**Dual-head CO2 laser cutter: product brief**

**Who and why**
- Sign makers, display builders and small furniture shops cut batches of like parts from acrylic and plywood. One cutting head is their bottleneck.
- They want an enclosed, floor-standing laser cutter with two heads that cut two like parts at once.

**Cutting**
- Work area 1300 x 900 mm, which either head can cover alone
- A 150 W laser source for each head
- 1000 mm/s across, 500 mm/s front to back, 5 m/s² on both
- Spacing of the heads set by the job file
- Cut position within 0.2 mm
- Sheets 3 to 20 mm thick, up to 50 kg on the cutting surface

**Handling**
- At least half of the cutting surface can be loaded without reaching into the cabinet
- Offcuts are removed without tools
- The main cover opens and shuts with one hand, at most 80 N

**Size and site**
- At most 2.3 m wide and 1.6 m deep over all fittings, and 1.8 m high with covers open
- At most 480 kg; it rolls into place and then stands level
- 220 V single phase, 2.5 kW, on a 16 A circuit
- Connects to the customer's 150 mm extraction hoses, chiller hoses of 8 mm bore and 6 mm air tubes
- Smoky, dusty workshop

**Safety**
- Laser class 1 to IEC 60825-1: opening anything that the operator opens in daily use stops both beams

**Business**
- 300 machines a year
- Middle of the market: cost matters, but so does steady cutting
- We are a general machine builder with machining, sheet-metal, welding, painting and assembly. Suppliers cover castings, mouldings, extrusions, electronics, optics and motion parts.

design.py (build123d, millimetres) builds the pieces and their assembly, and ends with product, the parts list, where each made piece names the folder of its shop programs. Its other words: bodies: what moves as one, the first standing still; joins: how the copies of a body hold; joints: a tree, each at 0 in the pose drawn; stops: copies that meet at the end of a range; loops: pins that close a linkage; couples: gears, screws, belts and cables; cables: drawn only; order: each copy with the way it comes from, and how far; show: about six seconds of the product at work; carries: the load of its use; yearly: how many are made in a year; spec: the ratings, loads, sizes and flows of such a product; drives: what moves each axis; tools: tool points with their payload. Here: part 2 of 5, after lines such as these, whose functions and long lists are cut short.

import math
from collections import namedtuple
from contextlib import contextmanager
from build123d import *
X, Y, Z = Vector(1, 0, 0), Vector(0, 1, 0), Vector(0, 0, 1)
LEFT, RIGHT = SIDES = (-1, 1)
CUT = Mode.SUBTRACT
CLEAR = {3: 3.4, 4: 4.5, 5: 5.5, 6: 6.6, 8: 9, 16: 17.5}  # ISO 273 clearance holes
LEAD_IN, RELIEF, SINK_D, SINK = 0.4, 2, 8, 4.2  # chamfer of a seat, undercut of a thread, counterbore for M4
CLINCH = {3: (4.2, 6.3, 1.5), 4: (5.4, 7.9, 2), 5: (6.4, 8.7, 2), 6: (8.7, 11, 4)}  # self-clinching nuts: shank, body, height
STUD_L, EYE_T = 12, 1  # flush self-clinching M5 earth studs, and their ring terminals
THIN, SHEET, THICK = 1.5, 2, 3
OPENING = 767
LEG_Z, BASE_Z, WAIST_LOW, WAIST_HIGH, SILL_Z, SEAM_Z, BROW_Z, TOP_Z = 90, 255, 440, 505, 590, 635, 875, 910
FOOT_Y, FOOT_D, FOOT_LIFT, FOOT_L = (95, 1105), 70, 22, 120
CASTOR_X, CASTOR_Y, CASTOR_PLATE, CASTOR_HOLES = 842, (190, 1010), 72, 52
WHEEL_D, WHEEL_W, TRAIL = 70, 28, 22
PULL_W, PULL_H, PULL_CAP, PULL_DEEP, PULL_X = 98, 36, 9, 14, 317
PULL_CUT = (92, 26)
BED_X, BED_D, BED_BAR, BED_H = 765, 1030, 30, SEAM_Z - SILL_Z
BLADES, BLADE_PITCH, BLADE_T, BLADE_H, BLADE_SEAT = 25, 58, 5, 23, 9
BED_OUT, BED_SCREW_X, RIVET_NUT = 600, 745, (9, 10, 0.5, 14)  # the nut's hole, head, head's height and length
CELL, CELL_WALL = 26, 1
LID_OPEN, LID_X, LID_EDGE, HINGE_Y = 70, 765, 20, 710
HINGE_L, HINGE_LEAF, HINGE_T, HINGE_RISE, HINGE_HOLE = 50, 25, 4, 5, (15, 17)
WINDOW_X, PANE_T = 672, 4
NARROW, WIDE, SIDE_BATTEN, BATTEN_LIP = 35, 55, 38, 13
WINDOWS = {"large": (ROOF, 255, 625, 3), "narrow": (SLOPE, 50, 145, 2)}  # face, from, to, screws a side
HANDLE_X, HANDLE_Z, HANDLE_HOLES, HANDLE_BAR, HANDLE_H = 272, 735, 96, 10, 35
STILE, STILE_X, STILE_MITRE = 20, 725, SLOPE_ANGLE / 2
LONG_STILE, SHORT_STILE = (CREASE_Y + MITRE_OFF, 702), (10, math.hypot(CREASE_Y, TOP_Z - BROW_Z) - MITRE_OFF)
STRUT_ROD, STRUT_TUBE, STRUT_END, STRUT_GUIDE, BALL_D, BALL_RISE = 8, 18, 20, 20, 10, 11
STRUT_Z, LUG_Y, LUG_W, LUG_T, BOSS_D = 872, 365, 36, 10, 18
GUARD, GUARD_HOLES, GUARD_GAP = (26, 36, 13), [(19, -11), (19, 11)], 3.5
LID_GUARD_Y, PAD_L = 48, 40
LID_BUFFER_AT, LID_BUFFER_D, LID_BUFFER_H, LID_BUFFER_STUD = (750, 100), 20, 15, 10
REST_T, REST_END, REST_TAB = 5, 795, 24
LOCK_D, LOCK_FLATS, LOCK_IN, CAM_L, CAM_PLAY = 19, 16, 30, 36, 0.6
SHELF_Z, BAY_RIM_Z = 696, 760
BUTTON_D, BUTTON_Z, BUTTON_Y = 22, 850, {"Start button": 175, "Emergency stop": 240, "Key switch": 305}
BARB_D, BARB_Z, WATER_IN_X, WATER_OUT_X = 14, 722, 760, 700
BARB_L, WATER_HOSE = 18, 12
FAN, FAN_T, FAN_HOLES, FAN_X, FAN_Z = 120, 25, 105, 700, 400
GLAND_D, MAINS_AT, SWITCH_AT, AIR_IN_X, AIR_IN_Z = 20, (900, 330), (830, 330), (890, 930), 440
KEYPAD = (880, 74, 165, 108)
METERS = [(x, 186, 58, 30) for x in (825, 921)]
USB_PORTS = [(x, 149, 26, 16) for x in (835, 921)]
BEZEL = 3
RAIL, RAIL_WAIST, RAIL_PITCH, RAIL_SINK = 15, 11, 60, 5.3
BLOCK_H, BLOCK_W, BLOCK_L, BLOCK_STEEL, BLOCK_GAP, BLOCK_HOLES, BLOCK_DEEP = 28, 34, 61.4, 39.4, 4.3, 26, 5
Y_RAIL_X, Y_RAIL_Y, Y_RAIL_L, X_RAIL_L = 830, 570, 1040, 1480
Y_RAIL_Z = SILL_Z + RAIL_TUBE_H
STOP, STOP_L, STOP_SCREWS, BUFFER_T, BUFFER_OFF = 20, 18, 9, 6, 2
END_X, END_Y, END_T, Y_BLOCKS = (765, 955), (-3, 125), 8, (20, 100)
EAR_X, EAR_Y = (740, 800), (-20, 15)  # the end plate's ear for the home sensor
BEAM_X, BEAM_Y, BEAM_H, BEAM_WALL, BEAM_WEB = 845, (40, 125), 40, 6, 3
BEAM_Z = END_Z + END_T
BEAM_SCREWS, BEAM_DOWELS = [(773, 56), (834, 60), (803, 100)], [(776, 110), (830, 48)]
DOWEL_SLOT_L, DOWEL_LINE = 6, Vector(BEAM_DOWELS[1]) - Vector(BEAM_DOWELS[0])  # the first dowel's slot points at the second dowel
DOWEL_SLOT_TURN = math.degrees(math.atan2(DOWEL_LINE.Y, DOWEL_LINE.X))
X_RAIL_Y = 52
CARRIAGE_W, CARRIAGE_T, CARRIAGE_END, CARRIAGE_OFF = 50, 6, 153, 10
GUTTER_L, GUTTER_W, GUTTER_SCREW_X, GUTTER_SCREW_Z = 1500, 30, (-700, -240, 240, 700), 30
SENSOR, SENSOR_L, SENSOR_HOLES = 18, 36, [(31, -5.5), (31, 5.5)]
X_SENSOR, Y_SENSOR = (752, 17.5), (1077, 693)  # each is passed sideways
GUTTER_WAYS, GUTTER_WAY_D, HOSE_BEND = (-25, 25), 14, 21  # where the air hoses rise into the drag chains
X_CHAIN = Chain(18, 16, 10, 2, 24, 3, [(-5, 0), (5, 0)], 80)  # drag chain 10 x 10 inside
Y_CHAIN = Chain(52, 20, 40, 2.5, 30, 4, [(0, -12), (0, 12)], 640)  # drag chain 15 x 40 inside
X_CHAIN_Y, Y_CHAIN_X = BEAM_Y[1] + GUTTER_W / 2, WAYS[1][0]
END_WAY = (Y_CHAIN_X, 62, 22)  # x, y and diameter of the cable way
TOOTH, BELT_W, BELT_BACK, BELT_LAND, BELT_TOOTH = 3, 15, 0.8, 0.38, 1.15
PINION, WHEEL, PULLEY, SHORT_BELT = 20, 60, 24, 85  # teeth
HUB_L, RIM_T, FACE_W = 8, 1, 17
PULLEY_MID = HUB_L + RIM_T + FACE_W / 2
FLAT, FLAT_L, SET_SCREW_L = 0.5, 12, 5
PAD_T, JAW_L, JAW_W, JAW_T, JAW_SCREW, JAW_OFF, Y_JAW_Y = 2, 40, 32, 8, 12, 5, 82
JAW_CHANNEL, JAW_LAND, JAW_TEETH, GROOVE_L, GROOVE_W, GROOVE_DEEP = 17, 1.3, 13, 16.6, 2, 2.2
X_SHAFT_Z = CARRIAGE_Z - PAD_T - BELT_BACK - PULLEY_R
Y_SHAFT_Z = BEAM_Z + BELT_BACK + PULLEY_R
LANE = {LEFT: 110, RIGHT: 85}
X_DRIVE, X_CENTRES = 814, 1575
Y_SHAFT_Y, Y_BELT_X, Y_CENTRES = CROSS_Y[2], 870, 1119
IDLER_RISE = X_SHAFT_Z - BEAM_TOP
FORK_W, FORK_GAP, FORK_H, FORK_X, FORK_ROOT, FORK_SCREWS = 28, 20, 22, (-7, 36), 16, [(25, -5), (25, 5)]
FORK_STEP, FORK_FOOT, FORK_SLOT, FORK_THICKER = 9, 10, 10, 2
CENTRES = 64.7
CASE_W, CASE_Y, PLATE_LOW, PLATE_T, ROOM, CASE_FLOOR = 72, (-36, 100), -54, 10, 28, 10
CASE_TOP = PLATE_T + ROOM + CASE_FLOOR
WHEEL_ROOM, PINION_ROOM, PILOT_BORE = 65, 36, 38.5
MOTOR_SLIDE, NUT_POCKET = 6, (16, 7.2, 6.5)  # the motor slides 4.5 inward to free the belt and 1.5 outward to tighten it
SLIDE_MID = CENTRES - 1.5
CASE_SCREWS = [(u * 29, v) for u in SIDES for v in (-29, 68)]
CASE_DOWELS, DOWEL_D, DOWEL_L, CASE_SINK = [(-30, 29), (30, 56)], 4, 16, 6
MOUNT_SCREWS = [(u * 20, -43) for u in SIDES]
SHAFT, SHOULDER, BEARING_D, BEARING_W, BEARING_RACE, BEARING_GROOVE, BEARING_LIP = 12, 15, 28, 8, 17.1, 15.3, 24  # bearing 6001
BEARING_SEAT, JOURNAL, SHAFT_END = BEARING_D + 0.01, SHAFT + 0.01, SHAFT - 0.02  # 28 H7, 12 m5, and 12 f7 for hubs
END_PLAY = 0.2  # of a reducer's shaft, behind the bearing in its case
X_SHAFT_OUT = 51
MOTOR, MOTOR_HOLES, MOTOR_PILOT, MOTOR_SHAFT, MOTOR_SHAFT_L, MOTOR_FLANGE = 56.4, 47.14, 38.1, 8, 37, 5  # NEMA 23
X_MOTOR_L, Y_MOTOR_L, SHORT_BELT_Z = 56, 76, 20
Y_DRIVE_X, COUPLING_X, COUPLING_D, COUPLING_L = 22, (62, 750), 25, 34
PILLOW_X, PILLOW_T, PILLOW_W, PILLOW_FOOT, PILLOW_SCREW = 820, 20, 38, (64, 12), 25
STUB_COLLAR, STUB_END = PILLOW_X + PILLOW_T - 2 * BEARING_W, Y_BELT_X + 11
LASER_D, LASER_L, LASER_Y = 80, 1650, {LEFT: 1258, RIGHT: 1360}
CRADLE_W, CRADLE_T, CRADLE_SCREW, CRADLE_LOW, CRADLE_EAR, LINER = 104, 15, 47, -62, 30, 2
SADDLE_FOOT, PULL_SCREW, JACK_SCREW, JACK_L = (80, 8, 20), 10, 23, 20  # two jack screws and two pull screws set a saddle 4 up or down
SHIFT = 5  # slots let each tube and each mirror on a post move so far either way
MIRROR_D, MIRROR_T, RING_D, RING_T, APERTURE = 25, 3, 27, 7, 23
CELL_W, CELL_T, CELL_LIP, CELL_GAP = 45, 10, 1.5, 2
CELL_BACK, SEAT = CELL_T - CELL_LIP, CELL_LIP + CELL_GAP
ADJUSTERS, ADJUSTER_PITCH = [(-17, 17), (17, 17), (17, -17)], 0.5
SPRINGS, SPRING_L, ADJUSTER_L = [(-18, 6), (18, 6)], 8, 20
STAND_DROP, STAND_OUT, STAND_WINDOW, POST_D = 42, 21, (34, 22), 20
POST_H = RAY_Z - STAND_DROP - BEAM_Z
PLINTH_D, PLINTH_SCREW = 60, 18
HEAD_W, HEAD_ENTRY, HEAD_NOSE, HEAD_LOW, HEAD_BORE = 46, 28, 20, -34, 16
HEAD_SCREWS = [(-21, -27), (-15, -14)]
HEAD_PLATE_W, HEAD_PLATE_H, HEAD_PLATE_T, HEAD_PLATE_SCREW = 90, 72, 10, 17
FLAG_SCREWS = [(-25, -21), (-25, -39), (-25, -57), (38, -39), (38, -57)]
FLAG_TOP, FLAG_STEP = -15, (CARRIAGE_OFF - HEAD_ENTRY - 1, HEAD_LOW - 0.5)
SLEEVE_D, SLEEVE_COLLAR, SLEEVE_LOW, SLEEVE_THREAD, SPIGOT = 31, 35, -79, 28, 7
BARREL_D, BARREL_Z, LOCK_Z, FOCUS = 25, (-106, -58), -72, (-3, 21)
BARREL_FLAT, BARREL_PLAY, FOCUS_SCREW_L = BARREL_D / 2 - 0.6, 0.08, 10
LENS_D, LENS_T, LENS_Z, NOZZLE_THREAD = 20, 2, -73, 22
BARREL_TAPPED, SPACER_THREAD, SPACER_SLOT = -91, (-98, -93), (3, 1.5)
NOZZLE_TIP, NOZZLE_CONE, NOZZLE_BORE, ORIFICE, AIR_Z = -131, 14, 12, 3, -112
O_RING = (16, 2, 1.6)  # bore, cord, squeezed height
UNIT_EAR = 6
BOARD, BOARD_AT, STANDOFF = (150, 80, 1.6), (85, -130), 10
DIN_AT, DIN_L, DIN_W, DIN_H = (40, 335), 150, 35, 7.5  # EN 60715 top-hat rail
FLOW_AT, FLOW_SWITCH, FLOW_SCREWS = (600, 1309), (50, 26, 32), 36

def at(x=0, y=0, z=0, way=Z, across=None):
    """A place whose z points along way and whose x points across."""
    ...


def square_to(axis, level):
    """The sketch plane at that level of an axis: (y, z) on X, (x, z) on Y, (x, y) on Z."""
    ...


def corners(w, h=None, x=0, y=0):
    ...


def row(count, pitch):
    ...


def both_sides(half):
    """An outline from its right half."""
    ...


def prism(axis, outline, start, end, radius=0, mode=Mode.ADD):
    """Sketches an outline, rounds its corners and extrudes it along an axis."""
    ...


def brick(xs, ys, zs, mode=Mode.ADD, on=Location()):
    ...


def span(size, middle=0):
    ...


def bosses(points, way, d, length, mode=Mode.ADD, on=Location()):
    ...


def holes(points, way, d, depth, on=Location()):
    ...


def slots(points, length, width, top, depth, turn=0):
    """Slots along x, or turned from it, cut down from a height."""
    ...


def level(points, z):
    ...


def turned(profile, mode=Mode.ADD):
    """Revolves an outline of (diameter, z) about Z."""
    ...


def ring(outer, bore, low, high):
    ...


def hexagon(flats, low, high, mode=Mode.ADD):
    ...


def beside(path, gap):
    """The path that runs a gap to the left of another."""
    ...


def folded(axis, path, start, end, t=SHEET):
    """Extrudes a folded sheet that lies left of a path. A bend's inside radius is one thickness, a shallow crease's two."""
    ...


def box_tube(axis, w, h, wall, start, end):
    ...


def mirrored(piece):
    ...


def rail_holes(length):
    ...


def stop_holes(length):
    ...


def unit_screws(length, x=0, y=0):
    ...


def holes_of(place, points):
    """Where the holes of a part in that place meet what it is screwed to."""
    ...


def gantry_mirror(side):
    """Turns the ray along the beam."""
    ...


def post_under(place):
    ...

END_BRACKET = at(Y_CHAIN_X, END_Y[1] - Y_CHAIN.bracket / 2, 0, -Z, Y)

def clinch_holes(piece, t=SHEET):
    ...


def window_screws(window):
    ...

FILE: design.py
PAD_X = (STILE_X + STILE / 2, LID_X - THIN)


def make_magnet_pad():
    """Lies between stile and cheek."""
    with BuildPart() as pad:
        prism(Z, corners(PAD_X[1] - PAD_X[0], PAD_L, sum(PAD_X) / 2, LID_GUARD_Y), *span(REST_T), 2)
        holes([(OPENING - GUARD_GAP - u, LID_GUARD_Y + v, -REST_T / 2) for u, v in GUARD_HOLES], Z, 4, REST_T)
    return pad.part


def make_long_stile():
    """Mitred under the crease, where it is butt-welded to the short stile."""
    start, end = LONG_STILE
    with BuildPart() as tube:
        box_tube(Y, STILE, STILE, SHEET, start - STILE, end)
        split(bisect_by=Plane((0, start, 0), z_dir=Y.rotate(Axis.X, STILE_MITRE)), keep=Keep.TOP)
    return tube.part


def make_short_stile():
    start, end = SHORT_STILE
    with BuildPart() as tube:
        box_tube(Y, STILE, STILE, SHEET, start, end + STILE)
        split(bisect_by=Plane((0, end, 0), z_dir=Y.rotate(Axis.X, -STILE_MITRE)), keep=Keep.BOTTOM)
    return tube.part


def make_strut_lug():
    top = TOP_Z - THIN - STILE - STRUT_Z
    with BuildPart() as lug:
        prism(X, both_sides([(12, -13), (LUG_W / 2, top)]), *span(LUG_T), 2)
        holes([(-LUG_T / 2, 0, 0)], X, 8, LUG_T)
    return lug.part


def pane(window):
    _, low, high, _ = WINDOWS[window]
    with BuildPart() as sheet:
        prism(Z, corners(2 * (WINDOW_X + SIDE_BATTEN), high - low + NARROW + WIDE, 0, (low - NARROW + high + WIDE) / 2), -PANE_T, 0, 4)
        holes(window_screws(window), -Z, 7, PANE_T)  # room for the acrylic to grow
    return sheet.part


def make_large_window():
    return pane("large")


def make_narrow_window():
    return pane("narrow")


def batten(name, width, length):
    with BuildPart() as strip:
        folded(X, [(width / 2, -BATTEN_LIP), (width / 2, 0), (-width / 2, 0)], *span(length))
        clinch_holes(name)
    return strip.part


def side_batten(name, window):
    _, low, high, _ = WINDOWS[window]
    return batten(name, SIDE_BATTEN, high - low + NARROW + WIDE)


def make_narrow_batten():
    return batten("Narrow batten", NARROW, 2 * WINDOW_X - 2)


def make_wide_batten():
    return batten("Wide batten", WIDE, 2 * WINDOW_X - 2)


def make_long_side_batten():
    return side_batten("Long side batten", "large")


def make_short_side_batten():
    return side_batten("Short side batten", "narrow")


# ---------------------------------------------------------------- gantry

def idler_x(side):
    """The idler of that head's belt stands at the far end of the beam."""
    return side * (X_DRIVE - X_CENTRES)


def make_beam():
    front, back = BEAM_Y
    room = (back - front - 2 * BEAM_WEB - BEAM_WALL) / 2
    on_top = [(x, X_RAIL_Y) for x in rail_holes(X_RAIL_L) + stop_holes(X_RAIL_L)]
    on_top += [(idler_x(s) - s * u, LANE[s] + v) for s in SIDES for u, v in FORK_SCREWS]
    feet = [(s * x, y) for s in SIDES for x, y in BEAM_SCREWS]
    with BuildPart() as beam:
        prism(X, corners(back - front, BEAM_H, (front + back) / 2, BEAM_H / 2), -BEAM_X, BEAM_X, 1)
        for k in (1, 2):
            prism(X, corners(room, BEAM_H - 2 * BEAM_WALL, front + k * (BEAM_WEB + room) - room / 2, BEAM_H / 2), -BEAM_X, BEAM_X, 1, CUT)
        holes(level(on_top, BEAM_H), -Z, 4, 2 * BEAM_WALL)
        holes(level(feet, BEAM_H), -Z, 10, BEAM_WALL)  # lets the screw and its driver through
        holes(level(feet, 0), Z, CLEAR[5], BEAM_WALL)
        holes(level(BEAM_DOWELS, 0), Z, DOWEL_D - 0.02, BEAM_WALL)
        holes([(s * X_DRIVE + u, back, X_SHAFT_Z + v - BEAM_Z) for s in SIDES for u, v in MOUNT_SCREWS], -Y, 5, BEAM_WALL + 1)
        holes([(x, back, GUTTER_SCREW_Z) for x in GUTTER_SCREW_X], -Y, 4, BEAM_WALL)
    return beam.part


def make_rail_stop():
    with BuildPart() as stop:
        brick(span(STOP_L), span(STOP), (0, STOP))
        holes([(x, 0, 0) for x in span(STOP_SCREWS)], Z, CLEAR[4], STOP)
    return stop.part


def make_chain_gutter():
    with BuildPart() as gutter:
        folded(X, [(0, GUTTER_SCREW_Z + 8), (0, 0), (GUTTER_W, 0), (GUTTER_W, 16)], *span(GUTTER_L), THIN)
        holes([(x, 0, GUTTER_SCREW_Z) for x in GUTTER_SCREW_X], Y, CLEAR[4], THIN)
        holes([(x, GUTTER_W / 2, 0) for x in GUTTER_WAYS], Z, GUTTER_WAY_D, THIN)
        clinch_holes("Chain gutter", THIN)
    return gutter.part


Y_BLOCK_SCREWS = [p for y in Y_BLOCKS for p in corners(BLOCK_HOLES, BLOCK_HOLES, Y_RAIL_X, y)]


def end_plate():
    (inner, outer), (front, back) = END_X, END_Y
    ear = [(inner, EAR_Y[1]), (EAR_X[0], EAR_Y[1]), (EAR_X[0], EAR_Y[0]), (inner, EAR_Y[0]), (EAR_X[1], front)]
    with BuildPart() as plate:
        prism(Z, [*ear, (outer, front), (outer, back), (inner, back)], 0, END_T, 5)
        with Locations(*level(Y_BLOCK_SCREWS, END_T)):
            CounterBoreHole(CLEAR[4] / 2, SINK_D / 2, SINK)
        holes(level(BEAM_SCREWS, 0), Z, 5, END_T)
        holes([(Y_BELT_X + s * JAW_SCREW, Y_JAW_Y, 0) for s in SIDES] + [(X_SENSOR[0] + v, X_SENSOR[1] - u, 0) for u, v in SENSOR_HOLES], Z, 3, END_T)
        slots([post_under(gantry_mirror(RIGHT))], CLEAR[6] + 2 * SHIFT, CLEAR[6], END_T, END_T, 90)
    return plate.part


def make_right_end_plate():
    """The datum side, which takes the Y chain. One of the beam's dowels places it in a reamed hole, the other squares it in a slot."""
    with BuildPart() as plate:
        add(end_plate())
        holes([(*END_WAY[:2], 0)], Z, END_WAY[2], END_T)
        holes(level(BEAM_DOWELS[1:], 0), Z, DOWEL_D + 0.02, END_T)
        slots(BEAM_DOWELS[:1], DOWEL_SLOT_L, DOWEL_D + 0.02, END_T, END_T, DOWEL_SLOT_TURN)
        holes(holes_of(END_BRACKET, Y_CHAIN.holes), Z, Y_CHAIN.screw, END_T)
    return plate.part


def make_left_end_plate():
    return mirrored(end_plate())


def make_carriage_plate():
    front = HEAD_W / 2
    with BuildPart() as plate:
        prism(Z, corners(CARRIAGE_W, CARRIAGE_END - front, 0, (CARRIAGE_END + front) / 2), 0, CARRIAGE_T, 3)
        holes(level(corners(BLOCK_HOLES, BLOCK_HOLES, 0, X_RAIL_Y) + [(s * HEAD_PLATE_SCREW, front + HEAD_PLATE_T / 2) for s in SIDES], 0), Z, CLEAR[4], CARRIAGE_T)
        holes([(s * JAW_OFF, LANE[s] + u * JAW_SCREW, 0) for s in SIDES for u in SIDES], Z, CLEAR[3], CARRIAGE_T)
        holes(holes_of(Pos(0, X_CHAIN_Y), X_CHAIN.holes), Z, X_CHAIN.screw, CARRIAGE_T)
    return plate.part


def make_belt_pad():
    with BuildPart() as pad:
        prism(Z, corners(JAW_L, JAW_W), 0, PAD_T, 2)
        holes([(0, s * JAW_SCREW, 0) for s in SIDES], Z, CLEAR[3], PAD_T)
    return pad.part


def belt_jaw(hole):
    """Its channel, in the face z = 0, has a groove for each of six teeth at both ends of the belt."""
    with BuildPart() as jaw:
        prism(Z, corners(JAW_L, JAW_W), -JAW_T, 0, 2)
        brick(span(JAW_L), span(JAW_CHANNEL), (-JAW_LAND, 0), CUT)
        with BuildSketch():
            with GridLocations(TOOTH, 1, JAW_TEETH, 1):
                SlotOverall(GROOVE_L, GROOVE_W, rotation=90)
        extrude(amount=-GROOVE_DEEP, mode=CUT)
        holes([(0, s * JAW_SCREW, 0) for s in SIDES], -Z, hole, JAW_T)
    return jaw.part


def make_head_belt_jaw():
    return belt_jaw(3)


def make_gantry_belt_jaw():
    return belt_jaw(CLEAR[3])


def make_idler_fork():
    """The axle lies along y over the origin; the slots tighten the belt."""
    with BuildPart() as fork:
        prism(Z, corners(FORK_X[1] - FORK_X[0], FORK_W + FORK_THICKER, sum(FORK_X) / 2, -FORK_THICKER / 2), 0, FORK_H, 1)
        prism(Z, corners(2 * FORK_ROOT, FORK_GAP), 0, FORK_H, 3.5, CUT)
        with BuildSketch():
            with Locations(*FORK_SCREWS):
                SlotOverall(FORK_SLOT, CLEAR[4])
        extrude(amount=FORK_H, mode=CUT)
        brick((FORK_STEP, FORK_X[1]), span(2 * FORK_W), (FORK_FOOT, FORK_H), CUT)
        holes([(0, FORK_W / 2, IDLER_RISE)], -Y, 5.1, FORK_W / 2)
        holes([(0, 0, IDLER_RISE)], -Y, 5, FORK_W)
    return fork.part


# ---------------------------------------------------------------- reducers and the cross shaft

def make_reducer_plate():
    with BuildPart() as plate:
        prism(Z, corners(CASE_W, CASE_Y[1] - PLATE_LOW, 0, (CASE_Y[1] + PLATE_LOW) / 2), 0, PLATE_T, 5)
        with Locations((0, 0, PLATE_T)):
            CounterBoreHole(BEARING_LIP / 2, BEARING_SEAT / 2, BEARING_W)
        slots([(0, SLIDE_MID)], PILOT_BORE + MOTOR_SLIDE, PILOT_BORE, PLATE_T, PLATE_T, 90)
        slots(corners(MOTOR_HOLES, y=SLIDE_MID), CLEAR[4] + MOTOR_SLIDE, CLEAR[4], PLATE_T, PLATE_T, 90)
        slots(corners(MOTOR_HOLES, y=SLIDE_MID), *NUT_POCKET[:2], PLATE_T, NUT_POCKET[2], 90)
        holes(level(CASE_SCREWS, 0), Z, 4, PLATE_T)
        holes(level(CASE_DOWELS, 0), Z, DOWEL_D - 0.02, PLATE_T)
        holes(level(MOUNT_SCREWS, 0), Z, CLEAR[5], PLATE_T)
        lead_in(plate, BEARING_SEAT, PLATE_T)
    return plate.part


def lead_in(piece, d, z):
    """Chamfers the mouth of the bore of that diameter at that height."""
    chamfer([e for e in piece.edges().filter_by(GeomType.CIRCLE) if abs(e.radius - d / 2) < 0.01 and abs(e.arc_center.Z - z) < 0.01], LEAD_IN)


def make_reducer_case():
    with BuildPart() as case:
        prism(Z, corners(CASE_W, CASE_Y[1] - CASE_Y[0], 0, sum(CASE_Y) / 2), PLATE_T, CASE_TOP, 5)
        extrude(belt_outline(WHEEL_ROOM / 2, PINION_ROOM / 2, CENTRES, Plane((0, 0, PLATE_T), Y, Z)), ROOM, dir=Z, mode=CUT)
        holes([(0, 0, PLATE_T + ROOM)], Z, BEARING_SEAT, BEARING_W + END_PLAY)
        holes([(0, 0, CASE_TOP)], -Z, BEARING_LIP, CASE_FLOOR)
        with Locations(*level(CASE_SCREWS, CASE_TOP)):
            CounterBoreHole(CLEAR[4] / 2, SINK_D / 2, CASE_SINK)
        holes(level(CASE_DOWELS, PLATE_T), Z, DOWEL_D + 0.02, DOWEL_L / 2 + 1)
        lead_in(case, BEARING_SEAT, PLATE_T + ROOM)
    return case.part


def shaft_profile(start, shoulder, end):
    """Two ends for hubs, with a shoulder between them."""
    d, tip = SHAFT_END, SHAFT_END - 2 * LEAD_IN
    return [(tip, start), (d, start + LEAD_IN), (d, shoulder[0]), (SHOULDER, shoulder[0]), (SHOULDER, shoulder[1]), (d, shoulder[1]), (d, end - LEAD_IN), (tip, end)]


def shaft(profile, flats, journals):
    """flats: diameter, middle and length of each flat for a set screw. journals: where the bearings sit."""
    with BuildPart() as bar:
        turned([(0, profile[0][1]), *profile, (0, profile[-1][1])])
        for low, high in journals:
            bosses([(0, 0, low)], Z, JOURNAL, high - low)
        for d, z, length in flats:
            brick((d / 2 - FLAT, d), span(d), span(length, z), CUT)
    return bar.part


WHEEL_FLAT = (SHOULDER, SHORT_BELT_Z + PULLEY_MID - HUB_L / 2, 7)
JOURNALS = [(PLATE_T - BEARING_W, PLATE_T), (PLATE_T + ROOM, PLATE_T + ROOM + BEARING_W)]
X_SHAFT = shaft_profile(-X_SHAFT_OUT, (PLATE_T, PLATE_T + ROOM), CASE_TOP - 1), [WHEEL_FLAT, (SHAFT, sum(LANE.values()) / 2 - BEAM_Y[1], FLAT_L)], JOURNALS
Y_SHAFT = shaft_profile(Y_DRIVE_X - COUPLING_X[0] + 1, (PLATE_T, PLATE_T + ROOM), Y_DRIVE_X + COUPLING_X[0] - 1), [WHEEL_FLAT], JOURNALS
STUB_SHAFT = shaft_profile(COUPLING_X[1] + 1 - STUB_COLLAR, (-8, 0), STUB_END - STUB_COLLAR), [(SHAFT, Y_BELT_X - PULLEY_MID + HUB_L / 2 - STUB_COLLAR, 7)], [(0, 2 * BEARING_W)]


def make_head_drive_shaft():
    return shaft(*X_SHAFT)


def make_gantry_drive_shaft():
    return shaft(*Y_SHAFT)


def make_stub_shaft():
    return shaft(*STUB_SHAFT)


def make_cross_shaft():
    with BuildPart() as bar:
        Cylinder(SHAFT / 2, COUPLING_X[1] - COUPLING_X[0] - 2)
    return bar.part


def make_bearing_block():
    """The shaft runs along z; the foot lies toward -y."""
    low, (w, h) = Y_RAIL_Z - Y_SHAFT_Z, PILLOW_FOOT
    with BuildPart() as block:
        prism(Z, both_sides([(w / 2, low), (w / 2, low + h), (PILLOW_W / 2 - 3, low + h), (PILLOW_W / 2, -10), (PILLOW_W / 2, PILLOW_W / 2)]), 0, PILLOW_T, 3.5)
        with Locations((0, 0, PILLOW_T)):
            CounterBoreHole(BEARING_LIP / 2, BEARING_SEAT / 2, 2 * BEARING_W)
        holes([(s * PILLOW_SCREW, low, PILLOW_T / 2) for s in SIDES], Y, CLEAR[5], h)
        lead_in(block, BEARING_SEAT, PILLOW_T)
    return block.part


def make_pulley_spacer():
    with BuildPart() as spacer:
        ring(16, SHAFT + 0.2, 0, Y_BELT_X - PULLEY_MID - PILLOW_X - PILLOW_T)
    return spacer.part


# ---------------------------------------------------------------- optics

def make_tube_saddle():
    """The tube runs along z through the origin."""
    with BuildPart() as saddle:
        brick(span(CRADLE_W), (CRADLE_LOW, 0), span(CRADLE_T))
        Cylinder(LASER_D / 2 + LINER, CRADLE_T, mode=CUT)
        holes([(s * CRADLE_SCREW, 0, 0) for s in SIDES], -Y, 5, 16)
        holes([(s * PULL_SCREW, CRADLE_LOW, 0) for s in SIDES], Y, 5, 17)
    return saddle.part


def make_saddle_foot():
    """Slides on the shelf over its slot, and carries the saddle on two jack screws."""
    length, t, w = SADDLE_FOOT
    with BuildPart() as foot:
        brick(span(w), span(length), (0, t))
        holes([(0, s * PULL_SCREW, 0) for s in SIDES], Z, CLEAR[5], t)
        holes([(0, s * JACK_SCREW, 0) for s in SIDES], Z, 5, t)
    return foot.part


def make_tube_cap():
    with BuildPart() as cap:
        prism(Z, both_sides([(CRADLE_W / 2, 1), (CRADLE_W / 2, CRADLE_EAR), (CRADLE_SCREW - 6, CRADLE_EAR), (21, 52)]), *span(CRADLE_T))
        Cylinder(LASER_D / 2 + LINER, CRADLE_T, mode=CUT)
        holes([(s * CRADLE_SCREW, 0, 0) for s in SIDES], Y, CLEAR[5], CRADLE_EAR)
    return cap.part


def make_mirror_plinth():
    with BuildPart() as plinth:
        ring(PLINTH_D, 6, 0, BEAM_Z - SHELF_Z)
        holes([(s * PLINTH_SCREW, 0, 0) for s in SIDES], Z, 4, BEAM_Z - SHELF_Z)
    return plinth.part


def make_mirror_post():
    with BuildPart() as post:
        ring(POST_D, CLEAR[6], 0, POST_H)
    return post.part


ON_STAND = Rot(0, 0, 90)  # puts the springs of a cell above and below the ray


def make_mirror_stand():
    with BuildPart() as stand:
        folded(X, [(-STAND_DROP, -STAND_OUT - 12), (-STAND_DROP, -SEAT), (HEAD_W / 2, -SEAT)][::-1], *span(HEAD_W), THICK)
        with BuildSketch(Plane.XY.offset(-SEAT)):
            SlotOverall(*STAND_WINDOW)  # passes a ray 14 across at 45 degrees
        extrude(amount=-THICK, mode=CUT)
        holes(level(SPRINGS, -SEAT), -Z, 3, THICK, ON_STAND)
        with BuildSketch(square_to(Y, -STAND_DROP)):
            with Locations((0, -STAND_OUT)):
                SlotOverall(CLEAR[6] + 2 * SHIFT, CLEAR[6])
        extrude(amount=THICK, dir=Y, mode=CUT)
    return stand.part


def make_mirror_cell():
    with BuildPart() as cell:
        prism(Z, corners(CELL_W), -CELL_LIP, CELL_BACK, 3)
        holes([(0, 0, CELL_BACK)], -Z, APERTURE, CELL_T)
        holes([(0, 0, CELL_BACK)], -Z, MIRROR_D + 0.2, CELL_BACK)
        holes([(0, 0, CELL_BACK)], -Z, RING_D, CELL_BACK - 1)  # M27 x 1
        holes(level(ADJUSTERS, CELL_BACK), -Z, 4, CELL_T)
        holes(level(SPRINGS, CELL_BACK), -Z, CLEAR[3], CELL_T)
    return cell.part


def make_mirror_ring():
    with BuildPart() as nut:
        ring(RING_D, 16, 0, RING_T)  # M27 x 1
        holes([(s * 10.5, 0, RING_T) for s in SIDES], -Z, 2, RING_T)  # for a pin spanner
    return nut.part


HEAD_MIRROR = at(0, 0, 0, Vector(1, 0, 1).normalized(), Y)  # the ray comes from -x and leaves downward


def make_head_block():
    edge = -HEAD_NOSE - SEAT * math.sqrt(2)
    with BuildPart() as block:
        prism(Y, [(-HEAD_ENTRY, HEAD_LOW), (HEAD_NOSE, HEAD_LOW), (HEAD_NOSE, edge), (edge, HEAD_NOSE), (-HEAD_ENTRY, HEAD_NOSE)], *span(HEAD_W))
        holes([(-HEAD_ENTRY, 0, 0)], X, HEAD_BORE, 2 * HEAD_ENTRY)
        holes([(0, 0, HEAD_LOW)], Z, HEAD_BORE, -2 * HEAD_LOW)
        holes([(0, 0, HEAD_LOW)], Z, SLEEVE_THREAD, SPIGOT + 3)  # M28 x 1
        holes([(x, -HEAD_W / 2, z) for x, z in HEAD_SCREWS], Y, CLEAR[4], HEAD_W)
        holes(level(SPRINGS, -SEAT), -Z, 3, 9, HEAD_MIRROR)
    return block.part


def make_head_plate():
    """Hangs under the carriage plate, with its top edge on z = 0."""
    outline = both_sides([(HEAD_PLATE_W / 2, -HEAD_PLATE_H), (HEAD_PLATE_W / 2, -18), (CARRIAGE_W / 2, 0)])
    with BuildPart() as plate:
        prism(Y, outline, *span(HEAD_PLATE_T), 4)
        holes([(x + CARRIAGE_OFF, -HEAD_PLATE_T / 2, z) for x, z in HEAD_SCREWS], Y, 4, HEAD_PLATE_T)
        holes([(x, -HEAD_PLATE_T / 2, z) for x, z in FLAG_SCREWS], Y, 4, HEAD_PLATE_T)
        holes([(s * HEAD_PLATE_SCREW, 0, 0) for s in SIDES], -Z, 4, 14)
    return plate.part


def make_home_flag():
    """Steel on the head plate's face, round the head block; its outer edge passes the home sensor."""
    half, (x, z) = HEAD_PLATE_W / 2, FLAG_STEP
    with BuildPart() as flag:
        prism(Y, [(-half, -HEAD_PLATE_H), (half, -HEAD_PLATE_H), (half, z), (x, z), (x, FLAG_TOP), (-half, FLAG_TOP)], *span(THIN), 1.5)
        holes([(u, -THIN / 2, v) for u, v in FLAG_SCREWS], Y, CLEAR[4], THIN)
    return flag.part


SLEEVE_OUTSIDE = [(SLEEVE_COLLAR, SLEEVE_LOW), (SLEEVE_COLLAR, SLEEVE_LOW + 14), (SLEEVE_D, SLEEVE_LOW + 16), (SLEEVE_D, HEAD_LOW), (SLEEVE_THREAD - 1.4, HEAD_LOW),
                  (SLEEVE_THREAD - 1.4, HEAD_LOW + RELIEF), (SLEEVE_THREAD, HEAD_LOW + RELIEF), (SLEEVE_THREAD, HEAD_LOW + SPIGOT)]
SLEEVE_ROOF = BARREL_Z[1] + FOCUS[1]
SLEEVE_INSIDE = [(BARREL_D + 2 * LEAD_IN, SLEEVE_LOW), (BARREL_D, SLEEVE_LOW + LEAD_IN), (BARREL_D, SLEEVE_ROOF), (20, SLEEVE_ROOF), (20, HEAD_LOW + SPIGOT)]


def make_focus_sleeve():
    """The thumb screw's hole is drilled at assembly, toward the front, with the sleeve screwed home in its head block; the two stay a pair."""
    with BuildPart() as sleeve:
        turned(SLEEVE_OUTSIDE + SLEEVE_INSIDE[::-1])
        holes([(0, -SLEEVE_COLLAR / 2, LOCK_Z)], Y, 4, SLEEVE_COLLAR / 2)
    return sleeve.part


BARREL_INSIDE = [(NOZZLE_THREAD, BARREL_Z[0]), (NOZZLE_THREAD, BARREL_TAPPED + 1.5), (LENS_D + 0.2, BARREL_TAPPED + 1.5), (LENS_D + 0.2, LENS_Z + LENS_T),
                 (HEAD_BORE, LENS_Z + LENS_T), (HEAD_BORE, BARREL_Z[1])]


def make_lens_tube():
    """With the nozzle unscrewed it has 33 over the bed, and needs 21 to leave its sleeve."""
    with BuildPart() as tube:
        turned([(BARREL_D - BARREL_PLAY, z) for z in BARREL_Z] + BARREL_INSIDE[::-1])
        lead_in(tube, BARREL_D - BARREL_PLAY, BARREL_Z[1])
        brick(span(BARREL_D), (-BARREL_D, -BARREL_FLAT), (LOCK_Z - FOCUS[1] - 2, LOCK_Z - FOCUS[0] + 2), CUT)  # the thumb screw bears on this flat
    return tube.part


SPACER_OUTSIDE = [(LENS_D, LENS_Z - O_RING[2]), (LENS_D, SPACER_THREAD[1]), (NOZZLE_THREAD, SPACER_THREAD[1]), (NOZZLE_THREAD, SPACER_THREAD[0])]


def make_lens_spacer():
    """The lens's retaining ring, M22 x 1, with a slot for its key. The nozzle does not touch it."""
    with BuildPart() as spacer:
        turned([*SPACER_OUTSIDE, (HEAD_BORE, SPACER_THREAD[0]), (HEAD_BORE, SPACER_OUTSIDE[0][1])])
        brick(span(BARREL_D), span(SPACER_SLOT[0]), span(2 * SPACER_SLOT[1], SPACER_THREAD[0]), CUT)
    return spacer.part

NOZZLE_OUTSIDE = [(5, NOZZLE_TIP), (BARREL_D, NOZZLE_TIP + NOZZLE_CONE), (BARREL_D, BARREL_Z[0]), (NOZZLE_THREAD - 1.4, BARREL_Z[0]),
                  (NOZZLE_THREAD - 1.4, BARREL_Z[0] + RELIEF), (NOZZLE_THREAD, BARREL_Z[0] + RELIEF), (NOZZLE_THREAD, BARREL_Z[0] + SPIGOT)]
NOZZLE_FLOOR = NOZZLE_TIP + 4  # where the point of its drill ends


def make_nozzle():
    """The air port is drilled at assembly, toward the other head, with the nozzle screwed home in its lens tube; the two stay a pair."""
    rise = math.tan(math.radians(31)) / 2
    with BuildPart() as nozzle:
        turned(NOZZLE_OUTSIDE + [(NOZZLE_BORE, BARREL_Z[0] + SPIGOT), (NOZZLE_BORE, NOZZLE_FLOOR + NOZZLE_BORE * rise), (ORIFICE, NOZZLE_FLOOR + ORIFICE * rise), (ORIFICE, NOZZLE_TIP)])
        holes([(BARREL_D / 2, 0, AIR_Z)], -X, 5, BARREL_D / 2)  # M5 air port, made tight with thread sealant
    return nozzle.part


# ---------------------------------------------------------------- standard parts

SCREW_HEADS = {"Cap": {3: (5.5, 3, 2.5), 4: (7, 4, 3), 5: (8.5, 5, 4), 6: (10, 6, 5)}, "Button": {4: (7.6, 2.2, 2.5), 5: (9.5, 2.75, 3)}}  # across, high, key


def make_screw(kind, d, length):
    head, high, key = SCREW_HEADS[kind][d]
    crown = [(head, 0.9 * high), (0.9 * head, high)] if kind == "Cap" else [(head, 0.15 * high), (0.85 * head, 0.55 * high), (0.45 * head, high)]
    with BuildPart() as screw:
        turned([(0, -length), (0.8 * d, -length), (d, 0.1 * d - length), (d, 0), (head, 0), *crown, (0, high)])
        hexagon(key, 0.45 * high, high, CUT)
    return screw.part


def make_set_screw(d, length):
    with BuildPart() as screw:
        turned([(0, -length), (0.75 * d, -length), (d, d / 8 - length), (d, 0), (0, 0)])
        hexagon(d / 2, -d / 2, 0, CUT)
    return screw.part


def make_nut(d, flats, high):
    with BuildPart() as nut:
        hexagon(flats, 0, high)
        holes([(0, 0, 0)], Z, d, high)
    return nut.part


def make_ring(outer, bore, high):
    """Washers, springs, sleeves, and with no bore pins and optics."""
    with BuildPart() as part:
        ring(outer, bore, 0, high)
    return part.part


def ball_track(play):
    low, high = span(3 + play, BEARING_W / 2)
    return [(d + play, z) for d, z in ((BEARING_RACE, 0), (BEARING_RACE, low), (BEARING_GROOVE, low), (BEARING_GROOVE, high), (BEARING_RACE, high), (BEARING_RACE, BEARING_W))]


def make_bearing_ring(seat, play):
    with BuildPart() as race:
        turned([(seat, 0), *ball_track(play), (seat, BEARING_W)])
    return race.part


def make_clinch_nut(d):
    shank, across, high = CLINCH[d]
    with BuildPart() as nut:
        turned([(d, -0.9), (shank, -0.9), (shank, 0), (across, 0), (across, high), (d, high)])
    return nut.part


def make_rivet_nut():
    hole, head, high, length = RIVET_NUT
    with BuildPart() as nut:
        turned([(6, -length), (hole, -length), (hole, 0), (head, 0), (head, high), (7.2, high), (7.2, -length / 2), (6, -length / 2)])
    return nut.part


def make_earth_stud():
    with BuildPart() as stud:
        turned([(0, 0), (5, 0), (5, STUD_L - 0.6), (3.8, STUD_L), (0, STUD_L)])
    return stud.part


def make_fan_screw():
    with BuildPart() as screw:
        turned([(0, -13), (1.1, -13), (5.5, -8.6), (5.5, 0), (10.4, 0), (10.4, 2.6), (7, 4.5), (0, 4.5)])
        with Locations(*[Pos(0, 0, 4.5) * Rot(0, 0, turn) for turn in (0, 90)]):
            Box(5.5, 1.1, 5, mode=CUT)
    return screw.part


def make_grommet(hole, bore, flange, lip, t):
    with BuildPart() as grommet:
        turned([(bore, -t - lip), (flange, -t - lip), (flange, -t), (hole, -t), (hole, 0), (flange, 0), (flange, lip), (bore, lip)])
    return grommet.part


def make_buffer():
    with BuildPart() as pad:
        prism(Z, corners(STOP - 1), 0, BUFFER_T, 2)
    return pad.part


def make_lid_buffer():
    with BuildPart() as buffer:
        turned([(0, -LID_BUFFER_STUD), (6, -LID_BUFFER_STUD), (6, 0), (LID_BUFFER_D, 0), (LID_BUFFER_D, 2), (LID_BUFFER_D - 3, LID_BUFFER_H), (0, LID_BUFFER_H)])
    return buffer.part


def make_standoff():
    with BuildPart() as standoff:
        hexagon(5.5, 0, STANDOFF)
        bosses([(0, 0, 0)], -Z, 3, 6)
        holes([(0, 0, STANDOFF)], -Z, 3, 7)
    return standoff.part


def make_lens_o_ring():
    bore, cord, _ = O_RING
    with BuildPart() as seal:
        with BuildSketch(Plane.XZ):
            with Locations(((bore + cord) / 2, 0)):
                Circle(cord / 2)
        revolve(axis=Axis.Z)
    return seal.part


def rail_section(play):
    wide, waist = RAIL / 2 + play, RAIL_WAIST / 2 + play
    return both_sides([(wide, 0), (wide, 7), (waist, 9), (waist, 10), (wide, 12), (wide, RAIL - 1 + play), (wide - 1, RAIL + play)])


def make_rail(length):
    with BuildPart() as rail:
        prism(X, rail_section(0), *span(length))
        with Locations(*[(x, 0, RAIL) for x in rail_holes(length)]):
            CounterBoreHole(CLEAR[4] / 2, 7.5 / 2, RAIL_SINK, RAIL)
    return rail.part


def make_rail_block():
    with BuildPart() as block:
        brick(span(BLOCK_STEEL), span(BLOCK_W), (BLOCK_GAP, BLOCK_H))
        brick(span(BLOCK_L), span(BLOCK_W - 1), (BLOCK_GAP, BLOCK_H - 1))
        prism(X, rail_section(0.05), *span(BLOCK_L), mode=CUT)
        holes(level(corners(BLOCK_HOLES), BLOCK_H), -Z, 4, BLOCK_DEEP)
    return block.part


def make_motor(length):
    with BuildPart() as motor:
        prism(Z, corners(MOTOR), -length, 0, 4)
        for x, y in corners(MOTOR):
            prism(Z, corners(19, 19, x, y), -length, -MOTOR_FLANGE, 4.5, CUT)
        holes(level(corners(MOTOR_HOLES), 0), -Z, 5.1, MOTOR_FLANGE)
        bosses([(0, 0, 0)], Z, MOTOR_PILOT, 1.6)
        holes([(0, 0, 1.6)], -Z, MOTOR_SHAFT + 0.06, length - 4)
        holes([(0, 0, -10)], -Z, 30.4, length - 24)
        brick(span(16), (MOTOR / 2, MOTOR / 2 + 5), (3 - length, 12 - length))  # keyed socket for its lead
    return motor.part


def make_rotor(length):
    with BuildPart() as rotor:
        bosses([(0, 0, MOTOR_SHAFT_L)], -Z, MOTOR_SHAFT, MOTOR_SHAFT_L + length - 7)
        bosses([(0, 0, -10.1)], -Z, 30, length - 24.2)
        brick((MOTOR_SHAFT / 2 - FLAT, MOTOR_SHAFT), span(MOTOR_SHAFT), (3, MOTOR_SHAFT_L), CUT)
    return rotor.part


def pitch_radius(teeth):
    return teeth * TOOTH / (2 * math.pi)


def toothed_rim(teeth, low, phase=0):
    r = pitch_radius(teeth) - BELT_LAND
    with BuildSketch(Plane.XY.offset(low + RIM_T)) as rim:
        Circle(r)
        with PolarLocations(r, teeth, phase * 360 / teeth):
            Polygon((0.3, 1.25), (-1.3, 0.65), (-1.3, -0.65), (0.3, -1.25), align=None, mode=CUT)
    extrude(rim.sketch, FACE_W)
    bosses([(0, 0, low), (0, 0, low + RIM_T + FACE_W)], Z, round(2 * r + 4), RIM_T)


def make_pulley(teeth, bore, hub, phase=0):
    with BuildPart() as pulley:
        toothed_rim(teeth, HUB_L, phase)
        bosses([(0, 0, 0)], Z, hub, HUB_L)
        holes([(0, 0, 0)], Z, bore, 2 * PULLEY_MID)
        holes([(0, 0, HUB_L / 2)], X, 4, hub)
    return pulley.part


def make_idler():
    with BuildPart() as idler:
        toothed_rim(PULLEY, -FACE_W / 2 - RIM_T)
        Cylinder(4.03, FORK_GAP, mode=CUT)
        Cylinder(5.5, 10.1, mode=CUT)
    return idler.part


def make_idler_race():
    with BuildPart() as race:
        ring(8, 5.1, *span(FORK_GAP))
        ring(10.9, 5.1, *span(10))
    return race.part


def belt_outline(r1, r2, centres, plane):
    """Two circles along x and their tangents."""
    lean = math.asin((r1 - r2) / centres)
    a, b = [(x + r * math.sin(lean), r * math.cos(lean)) for x, r in ((0, r1), (centres, r2))]
    with BuildSketch(plane) as outline:
        with BuildLine():
            Line(a, b)
            ThreePointArc(b, (centres + r2, 0), (b[0], -b[1]))
            Line((b[0], -b[1]), (a[0], -a[1]))
            ThreePointArc((a[0], -a[1]), (-r1, 0), a)
        make_face()
    return outline.sketch


def make_belt(teeth_1, teeth_2, centres):
    r1, r2 = pitch_radius(teeth_1), pitch_radius(teeth_2)
    lean = math.asin((r1 - r2) / centres)
    wrap, run = r1 * (math.pi / 2 + lean), centres * math.cos(lean)
    half = wrap + run + r2 * (math.pi / 2 - lean)

    def point(s, depth):
        """s counts along the pitch line from the far side of the first pulley."""
        if s < 0 or s > half:
            x, y = point(-s if s < 0 else 2 * half - s, depth)
            return x, -y
        if s < wrap:
            return -(r1 - depth) * math.cos(s / r1), (r1 - depth) * math.sin(s / r1)
        if s < wrap + run:
            return (r1 - depth) * math.sin(lean) + (s - wrap) * math.cos(lean), (r1 - depth) * math.cos(lean) - (s - wrap) * math.sin(lean)
        return centres + (r2 - depth) * math.cos((half - s) / r2), (r2 - depth) * math.sin((half - s) / r2)

    count = round(2 * half / TOOTH)
    tooth = [(-1, BELT_LAND), (-0.5, BELT_LAND + BELT_TOOTH), (0.5, BELT_LAND + BELT_TOOTH), (1, BELT_LAND)]
    teeth = Wire.make_polygon([(*point(2 * half * k / count + u, depth), -BELT_W / 2) for k in range(count) for u, depth in tooth])
    back = belt_outline(r1 + BELT_BACK, r2 + BELT_BACK, centres, Plane.XY.offset(-BELT_W / 2)).wire()
    with BuildPart() as belt:
        extrude(Face(back, [teeth]), BELT_W, dir=Z, clean=False)
    return belt.part


COUPLING_SCREWS = [(9, 4, z) for z in span(COUPLING_L / 2)]


def make_coupling():
    with BuildPart() as coupling:
        ring(COUPLING_D, SHAFT, *span(COUPLING_L))
        turned(corners(4, 8, COUPLING_D), CUT)  # the waist between its hubs
        brick((0, COUPLING_D), span(1), span(COUPLING_L), CUT)
        holes(COUPLING_SCREWS, Y, 5.8, 10)
        holes(COUPLING_SCREWS, -Y, CLEAR[3], 4)
        holes(COUPLING_SCREWS, -Y, 3, 16)
    return coupling.part


def make_laser_tube():
    """The glass: gas jacket, water jacket and bore. The ray leaves along +z."""
    end = LASER_L / 2 - 30
    with BuildPart() as tube:
        turned([(10, -end), (36, -end), (36, 40 - end), (LASER_D, 65 - end), (LASER_D, end - 65), (36, end - 40), (36, end), (10, end)])
        turned([(30, 70 - end), (LASER_D - 5, 70 - end), (LASER_D - 5, end - 70), (30, end - 70)], CUT)
        bosses([(0, 16, s * (end - 20)) for s in SIDES], Y, 9, 22)  # water nipples
    return tube.part


def make_laser_end():
    with BuildPart() as cap:
        ring(42, 12, 0, 30)
        for z in (9, 16, 23):
            turned([(32, z), (42, z), (42, z + 3), (32, z + 3)], CUT)
    return cap.part


def make_thumb_screw(head, high, length):
    with BuildPart() as screw:
        turned([(0, -length), (3, -length), (4, 0.5 - length), (4, 0), (head, 0), (head, high - 0.5), (head - 1, high), (0, high)])
    return screw.part


def make_air_elbow():
    """Its thread points to -z and its throttle's knob to +z; its tube leaves along +x."""
    with BuildPart() as elbow:
        bosses([(0, 0, 0)], -Z, 5, 4)
        hexagon(8, 0, 4)
        bosses([(0, 0, 4)], Z, 8, 6)
        bosses([(-5, 0, 11)], X, 11, 23)
        turned([(0, 14), (7, 14), (7, 19), (3, 19), (3, 23), (7, 23), (7, 27), (0, 27)])
        holes([(0, 0, -4)], Z, 2.5, 15)
        holes([(-2, 0, 11)], X, 6, 20)
    return elbow.part


def make_sensor():
    """It senses at its face x = 0."""
    with BuildPart() as sensor:
        prism(Z, corners(SENSOR_L, SENSOR, SENSOR_L / 2), 0, SENSOR, 1)
        holes(level(SENSOR_HOLES, 0), Z, CLEAR[3], SENSOR)
    return sensor.part


def make_guard_case():
    """A guard switch or its magnet. They face each other with x = 0."""
    length, width, high = GUARD
    with BuildPart() as case:
        prism(Z, corners(length, width, length / 2), 0, high, 2)
        holes(level(GUARD_HOLES, 0), Z, CLEAR[4], high)
    return case.part


def make_chain_bracket(chain):
    """The chain runs along x."""
    with BuildPart() as bracket:
        brick(span(chain.bracket), span(chain.width), (0, chain.height))
        fillet(bracket.edges().filter_by(Axis.Y).group_by(Axis.Z)[-1], chain.height / 3)
        brick(span(chain.bracket), span(chain.inside), (chain.floor, chain.height), CUT)
        holes(level(chain.holes, 0), Z, CLEAR[chain.screw], chain.floor)
    return bracket.part


def make_unit(length, width, high):
    """A cased unit with a screw ear at each end and a ledge for its terminals along -y."""
    with BuildPart() as unit:
        brick(span(length), span(width), (0, high))
        brick(span(length + 4 * UNIT_EAR), span(min(width, 40)), (0, SHEET))
        holes(level(unit_screws(length), 0), Z, CLEAR[4], SHEET)
        if width > 50:
            brick(span(length - 20), (-width / 2, 12 - width / 2), (high / 2, high), CUT)
            with Locations(*[(x, 8, high) for x in row(int(length // 14), 12)]):
                Box(4, width - 36, 3, mode=CUT)
    return unit.part


def make_fan():
    with BuildPart() as fan:
        prism(Z, corners(FAN), 0, FAN_T, 6)
        turned([(44, 0), (FAN - 4, 0), (FAN - 4, FAN_T), (44, FAN_T)], CUT)
        with Locations(*[Rot(0, 0, 360 * k / 7) * Pos(39.5, 0, FAN_T / 2) * Rot(50, 0, 0) for k in range(7)]):
            Box(39, 24, 1.5)
        holes(level(corners(FAN_HOLES), 0), Z, 4.3, FAN_T)
    return fan.part


def make_din_rail():
    with BuildPart() as rail:
        crown = [(-DIN_W / 2, DIN_H - 1), (-13.5, DIN_H - 1), (-13.5, 0), (13.5, 0), (13.5, DIN_H - 1), (DIN_W / 2, DIN_H - 1)]
        prism(X, crown + beside(crown, 1)[::-1], *span(DIN_L))
        holes(level(unit_screws(DIN_L - 30), 0), Z, CLEAR[4], 1)
    return rail.part


def make_din_device(width):
    with BuildPart() as device:
        prism(X, both_sides([(40, 3), (40, 52), (22, 52), (22, 75)]), *span(width))
        prism(X, both_sides([(DIN_W / 2 - 0.8, 3), (DIN_W / 2 - 0.8, DIN_H - 1), (DIN_W / 2, DIN_H - 1), (DIN_W / 2, DIN_H)]), *span(width), mode=CUT)
        brick(span(width - 10), span(10), (75, 82))
        holes(level(corners(width / 2, 62), 52), -Z, 7, 8)
    return device.part


def snap_barbs(half, wide):
    """Sprung barbs at both ends of a body 2 x half long, which catch behind a panel."""
    for s in SIDES:
        prism(Y, [(s * (half - 1), -SHEET), (s * (half + 0.7), -SHEET), (s * half, -SHEET - 5), (s * (half - 1), -SHEET - 5)], *span(wide))
        brick((s * (half - 1), s * (half - 2.5)), span(wide + 2), (-11, 0), CUT)
        for u in SIDES:
            brick((s * (half + 1), s * (half - 2.5)), span(1, u * (wide + 1) / 2), (-11, 0), CUT)
        brick((s * (half + 1), s * (half - 2.5)), span(wide), (-0.5, 0), CUT)


def panel_case(w, h, deep):
    prism(Z, corners(w, h), 0, 2.5, 2)
    brick(span(w - 2 * BEZEL - 0.3), span(h - 2 * BEZEL - 0.3), (-deep, 0))
    snap_barbs(w / 2 - BEZEL - 0.15, h / 4)


def make_keypad():
    with BuildPart() as keypad:
        panel_case(*KEYPAD[2:], 26)
        brick((-70, 8), (-2, 44), (2, 3), CUT)  # the screen
        with Locations(*[(x - 28, y, 2.5) for x in row(4, 24) for y in (-18, -38)], *[(52 + x, y, 2.5) for x in row(3, 17) for y in row(5, 19)]):
            Box(13, 11, 1.2)
    return keypad.part


def make_current_meter():
    with BuildPart() as meter:
        panel_case(*METERS[0][2:], 22)
        brick(span(44), span(17), (2, 3), CUT)
    return meter.part


def make_usb_socket():
    with BuildPart() as socket:
        panel_case(*USB_PORTS[0][2:], 24)
        brick(span(12.5), span(5.1), (0.5, 3), CUT)  # USB A
    return socket.part


FITTINGS = {"Emergency stop": (BUTTON_D, 29, [(20, 5), (20, 18), (40, 18), (40, 25), (30, 31), (0, 32)]),
            "Start button": (BUTTON_D, 29, [(28, 5), (28, 12), (23, 12), (23, 11), (0, 11)]),
            "Key switch": (BUTTON_D, 29, [(24, 5), (24, 16), (8, 16), (8, 13), (0, 13)]),
            "Mains gland": (GLAND_D, 26, [(22, 5), (22, 18), (16, 24), (10, 24)]),
            "Main switch": (BUTTON_D, 48, [(34, 5), (34, 12), (26, 14), (24, 28), (0, 28)]),
            "Air bulkhead": (BARB_D, 20, [(13, 5), (13, 16), (6, 16)])}  # thread, flange, outline of the head
FITTING_L = 12


def make_fitting(name):
    """Goes through a panel whose face is z = 0, and takes a nut behind it."""
    d, flange, head = FITTINGS[name]
    with BuildPart() as fitting:
        turned([(head[-1][0], -FITTING_L), (d, -FITTING_L), (d, 0), (flange, 0), (flange, 5), *head])
    return fitting.part


def barb(root, way):
    """The outline of a tail for a hose of 8 mm bore, from its root to its mouth."""
    return [(d, root + way * z) for d, z in ((8.5, 0), (8.5, 10), (9.5, 10), (8, BARB_L), (6, BARB_L))]


def make_hose_bulkhead():
    with BuildPart() as fitting:
        turned([*barb(-FITTING_L, -1)[::-1], (BARB_D, -FITTING_L), (BARB_D, 0), (20, 0), (20, 5), *barb(5, 1)])
    return fitting.part


def make_flow_switch():
    """The water runs along z; it stands on its face toward -x."""
    length, width, high = FLOW_SWITCH
    with BuildPart() as switch:
        prism(Z, corners(high, width), *span(length), 3)
        Cylinder(3, length, mode=CUT)
        turned(barb(-length / 2, -1)[::-1] + barb(length / 2, 1))
        holes([(-high / 2, 0, z) for z in span(FLOW_SCREWS)], X, 4, 10)
    return switch.part


def make_contact_block():
    with BuildPart() as block:
        bosses([(0, 0, 0)], Z, 30, 14)
        brick(span(30), span(36), (14, 44))
        holes([(0, 0, 0)], Z, BUTTON_D, FITTING_L)
    return block.part


def make_lock_barrel():
    with BuildPart() as barrel:
        turned([(12.1, -7), (LOCK_D, -7), (LOCK_D, 0), (23, 0), (21, 3), (15.1, 3), (15.1, 0), (12.1, 0)])
        for s in SIDES:
            brick((s * LOCK_FLATS / 2, s * LOCK_D), span(LOCK_D), (-7, 0), CUT)
    return barrel.part


def make_lock_plug():
    with BuildPart() as plug:
        turned([(0, -7.1), (12, -7.1), (12, 0.05), (15, 0.05), (15, 3), (0, 3)])
        brick(span(8), span(8), (-9, -7))
        brick(span(2), span(9), (0, 3), CUT)
        holes([(0, 0, -9)], Z, 4, 8.5)
    return plug.part


def make_lock_cam():
    crank = [(-9, -7.1), (15, -7.1), (20, -2 * SHEET - CAM_PLAY), (CAM_L, -2 * SHEET - CAM_PLAY)]
    with BuildPart() as cam:
        prism(X, crank + beside(crank, -2)[::-1], *span(16))
        brick(span(8), span(8), (-10, -6), CUT)
    return cam.part


def hinge_leaf(way, knuckles, gaps):
    brick(span(HINGE_L), (2 * way, (HINGE_LEAF + 2) * way), (0, HINGE_T))
    for start, length in knuckles:
        bosses([(start, 0, HINGE_RISE)], X, 2 * HINGE_RISE - 0.4, length)
    for start, length in gaps:
        brick((start, start + length), span(2 * HINGE_RISE + 3), (0, 2 * HINGE_RISE), CUT)
    holes([(s * HINGE_HOLE[0], way * HINGE_HOLE[1], 0) for s in SIDES], Z, CLEAR[4], HINGE_T)


def make_fixed_leaf():
    with BuildPart() as leaf:
        hinge_leaf(1, [(-HINGE_L / 2, 12), (HINGE_L / 2 - 12, 12)], [(12 - HINGE_L / 2, HINGE_L - 24)])
        bosses([(-HINGE_L / 2, 0, HINGE_RISE)], X, 5, HINGE_L)
    return leaf.part


def make_moving_leaf():
    with BuildPart() as leaf:
        hinge_leaf(-1, [(12.1 - HINGE_L / 2, HINGE_L - 24.2)], [(-HINGE_L / 2, 12.1), (HINGE_L / 2 - 12.1, 12.1)])
        holes([(-HINGE_L / 2, 0, HINGE_RISE)], X, 5.1, HINGE_L)
    return leaf.part


def make_ball_stud():
    """The ball's middle is the origin."""
    with BuildPart() as stud:
        Sphere(BALL_D / 2)
        bosses([(0, 0, 0)], -Z, 6, BALL_RISE)
        hexagon(12, -BALL_RISE, 1.8 - BALL_RISE)
        bosses([(0, 0, -BALL_RISE)], -Z, 8, 9)
    return stud.part


def ball_socket(x):
    bosses([(x, 0, -3)], Z, 16, BALL_D)
    with Locations((x, 0, 0)):
        Sphere(BALL_D / 2 + 0.05, mode=CUT)


def piston_x(spring):
    return spring.length - STRUT_END - spring.body + STRUT_GUIDE


def make_strut_rod(spring):
    with BuildPart() as rod:
        bosses([(6, 0, 0)], X, 10, STRUT_END - 6)
        bosses([(6, 0, 0)], X, STRUT_ROD, piston_x(spring))
        bosses([(piston_x(spring), 0, 0)], X, STRUT_TUBE - 3.1, 8)
        ball_socket(0)
    return rod.part


def make_strut_tube(spring):
    with BuildPart() as tube:
        bosses([(spring.length - STRUT_END, 0, 0)], -X, STRUT_TUBE, spring.body)
        bosses([(spring.length - STRUT_END, 0, 0)], X, 10, STRUT_END - 6)
        holes([(piston_x(spring), 0, 0)], X, STRUT_TUBE - 3, spring.stroke + 8)
        holes([(piston_x(spring), 0, 0)], -X, STRUT_ROD + 0.1, STRUT_GUIDE)
        ball_socket(spring.length)
    return tube.part


def make_flush_pull():
    """An extruded scoop between two end caps."""
    with BuildPart() as pull:
        brick(span(PULL_W - 2 * PULL_CAP), span(PULL_H), (0, 2))
        brick(span(PULL_W - 2 * PULL_CAP), span(PULL_CUT[1] - 0.3), (-PULL_DEEP, 0))
        prism(X, [(-11, 3), (-11, 1.5 - PULL_DEEP), (11, 1.5 - PULL_DEEP), (11, 0), (4, 0), (4, 3)], *span(PULL_W), 1, CUT)
    return pull.part


def make_pull_caps():
    with BuildPart() as caps:
        prism(Z, corners(PULL_W, PULL_H), 0, 2.5, 2)
        brick(span(PULL_CUT[0] - 0.3), span(PULL_CUT[1] - 0.3), (-PULL_DEEP - 1, 0))
        brick(span(PULL_W - 2 * PULL_CAP), span(PULL_H), (-PULL_DEEP, 3), CUT)
        snap_barbs(PULL_CUT[0] / 2 - 0.15, 12)
    return caps.part


def make_lid_handle():
    """A bow on two legs, which are tapped from below."""
    inner, outer = span(HANDLE_BAR, HANDLE_HOLES / 2)
    with BuildPart() as handle:
        prism(Y, both_sides([(inner, HANDLE_H - HANDLE_BAR), (inner, 0), (outer, 0), (outer, HANDLE_H)]), *span(HANDLE_BAR), 1)
        holes([(x, 0, 0) for x in span(HANDLE_HOLES)], Z, 4, 12)
    return handle.part


AXLE = (0, TRAIL, WHEEL_D / 2 - LEG_Z)


def make_castor_plate():
    with BuildPart() as plate:
        prism(Z, corners(CASTOR_PLATE), -THICK, 0, 6)
        turned([(0, -THICK), (48, -THICK), (48, -10), (12, -10), (12, -14.2), (24, -14.2), (24, -17), (0, -17)])
        holes(level(corners(CASTOR_HOLES), 0), -Z, CLEAR[6], THICK)
    return plate.part


def make_castor_fork():
    with BuildPart() as fork:
        bosses([(0, 0, -10.05)], -Z, 52, 4)
        for s in SIDES:
            prism(X, [(-18, -13), (18, -13), (TRAIL + 11, AXLE[2]), (TRAIL + 6, AXLE[2] - 10), (TRAIL - 9, AXLE[2] - 10)], *span(THICK, s * (WHEEL_W / 2 + 2)))
        bosses([(-WHEEL_W / 2 - 7, *AXLE[1:])], X, 10, WHEEL_W + 14)
        holes([(0, 0, 0)], -Z, 12.1, 16)
    return fork.part


def make_castor_wheel():
    with BuildPart() as wheel:
        Cylinder(WHEEL_D / 2, WHEEL_W)
        fillet(wheel.edges().filter_by(GeomType.CIRCLE), 5)
        Hole(5.05)
    return wheel.part


def make_levelling_foot():
    with BuildPart() as foot:
        turned([(0, 0), (FOOT_D, 0), (FOOT_D, 9), (FOOT_D - 10, 16), (24, 22), (16, 22), (16, FOOT_L), (0, FOOT_L)])
        hexagon(22, 22, 32)
    return foot.part


def make_honeycomb():
    w, d = 2 * (BED_X - BED_BAR) - 2, BED_D - 2 * BED_BAR - 2
    step, r = CELL * math.sqrt(3) / 2, (CELL - CELL_WALL) / math.sqrt(3)
    cell = [(r * math.sin(k * math.pi / 3), r * math.cos(k * math.pi / 3)) for k in range(6)]
    middles = [(x, y) for k, y in enumerate(row(int((d - CELL / 2) // step), step)) for x in row(int(w // CELL) - k % 2, CELL)]
    cells = [Wire.make_polygon([(x + u, y + v) for u, v in cell]) for x, y in middles]
    with BuildPart() as panel:
        extrude(Face(Wire.make_polygon(corners(w, d)), cells), BED_H - BLADE_SEAT - BLADE_H, dir=Z, clean=False)
    return panel.part
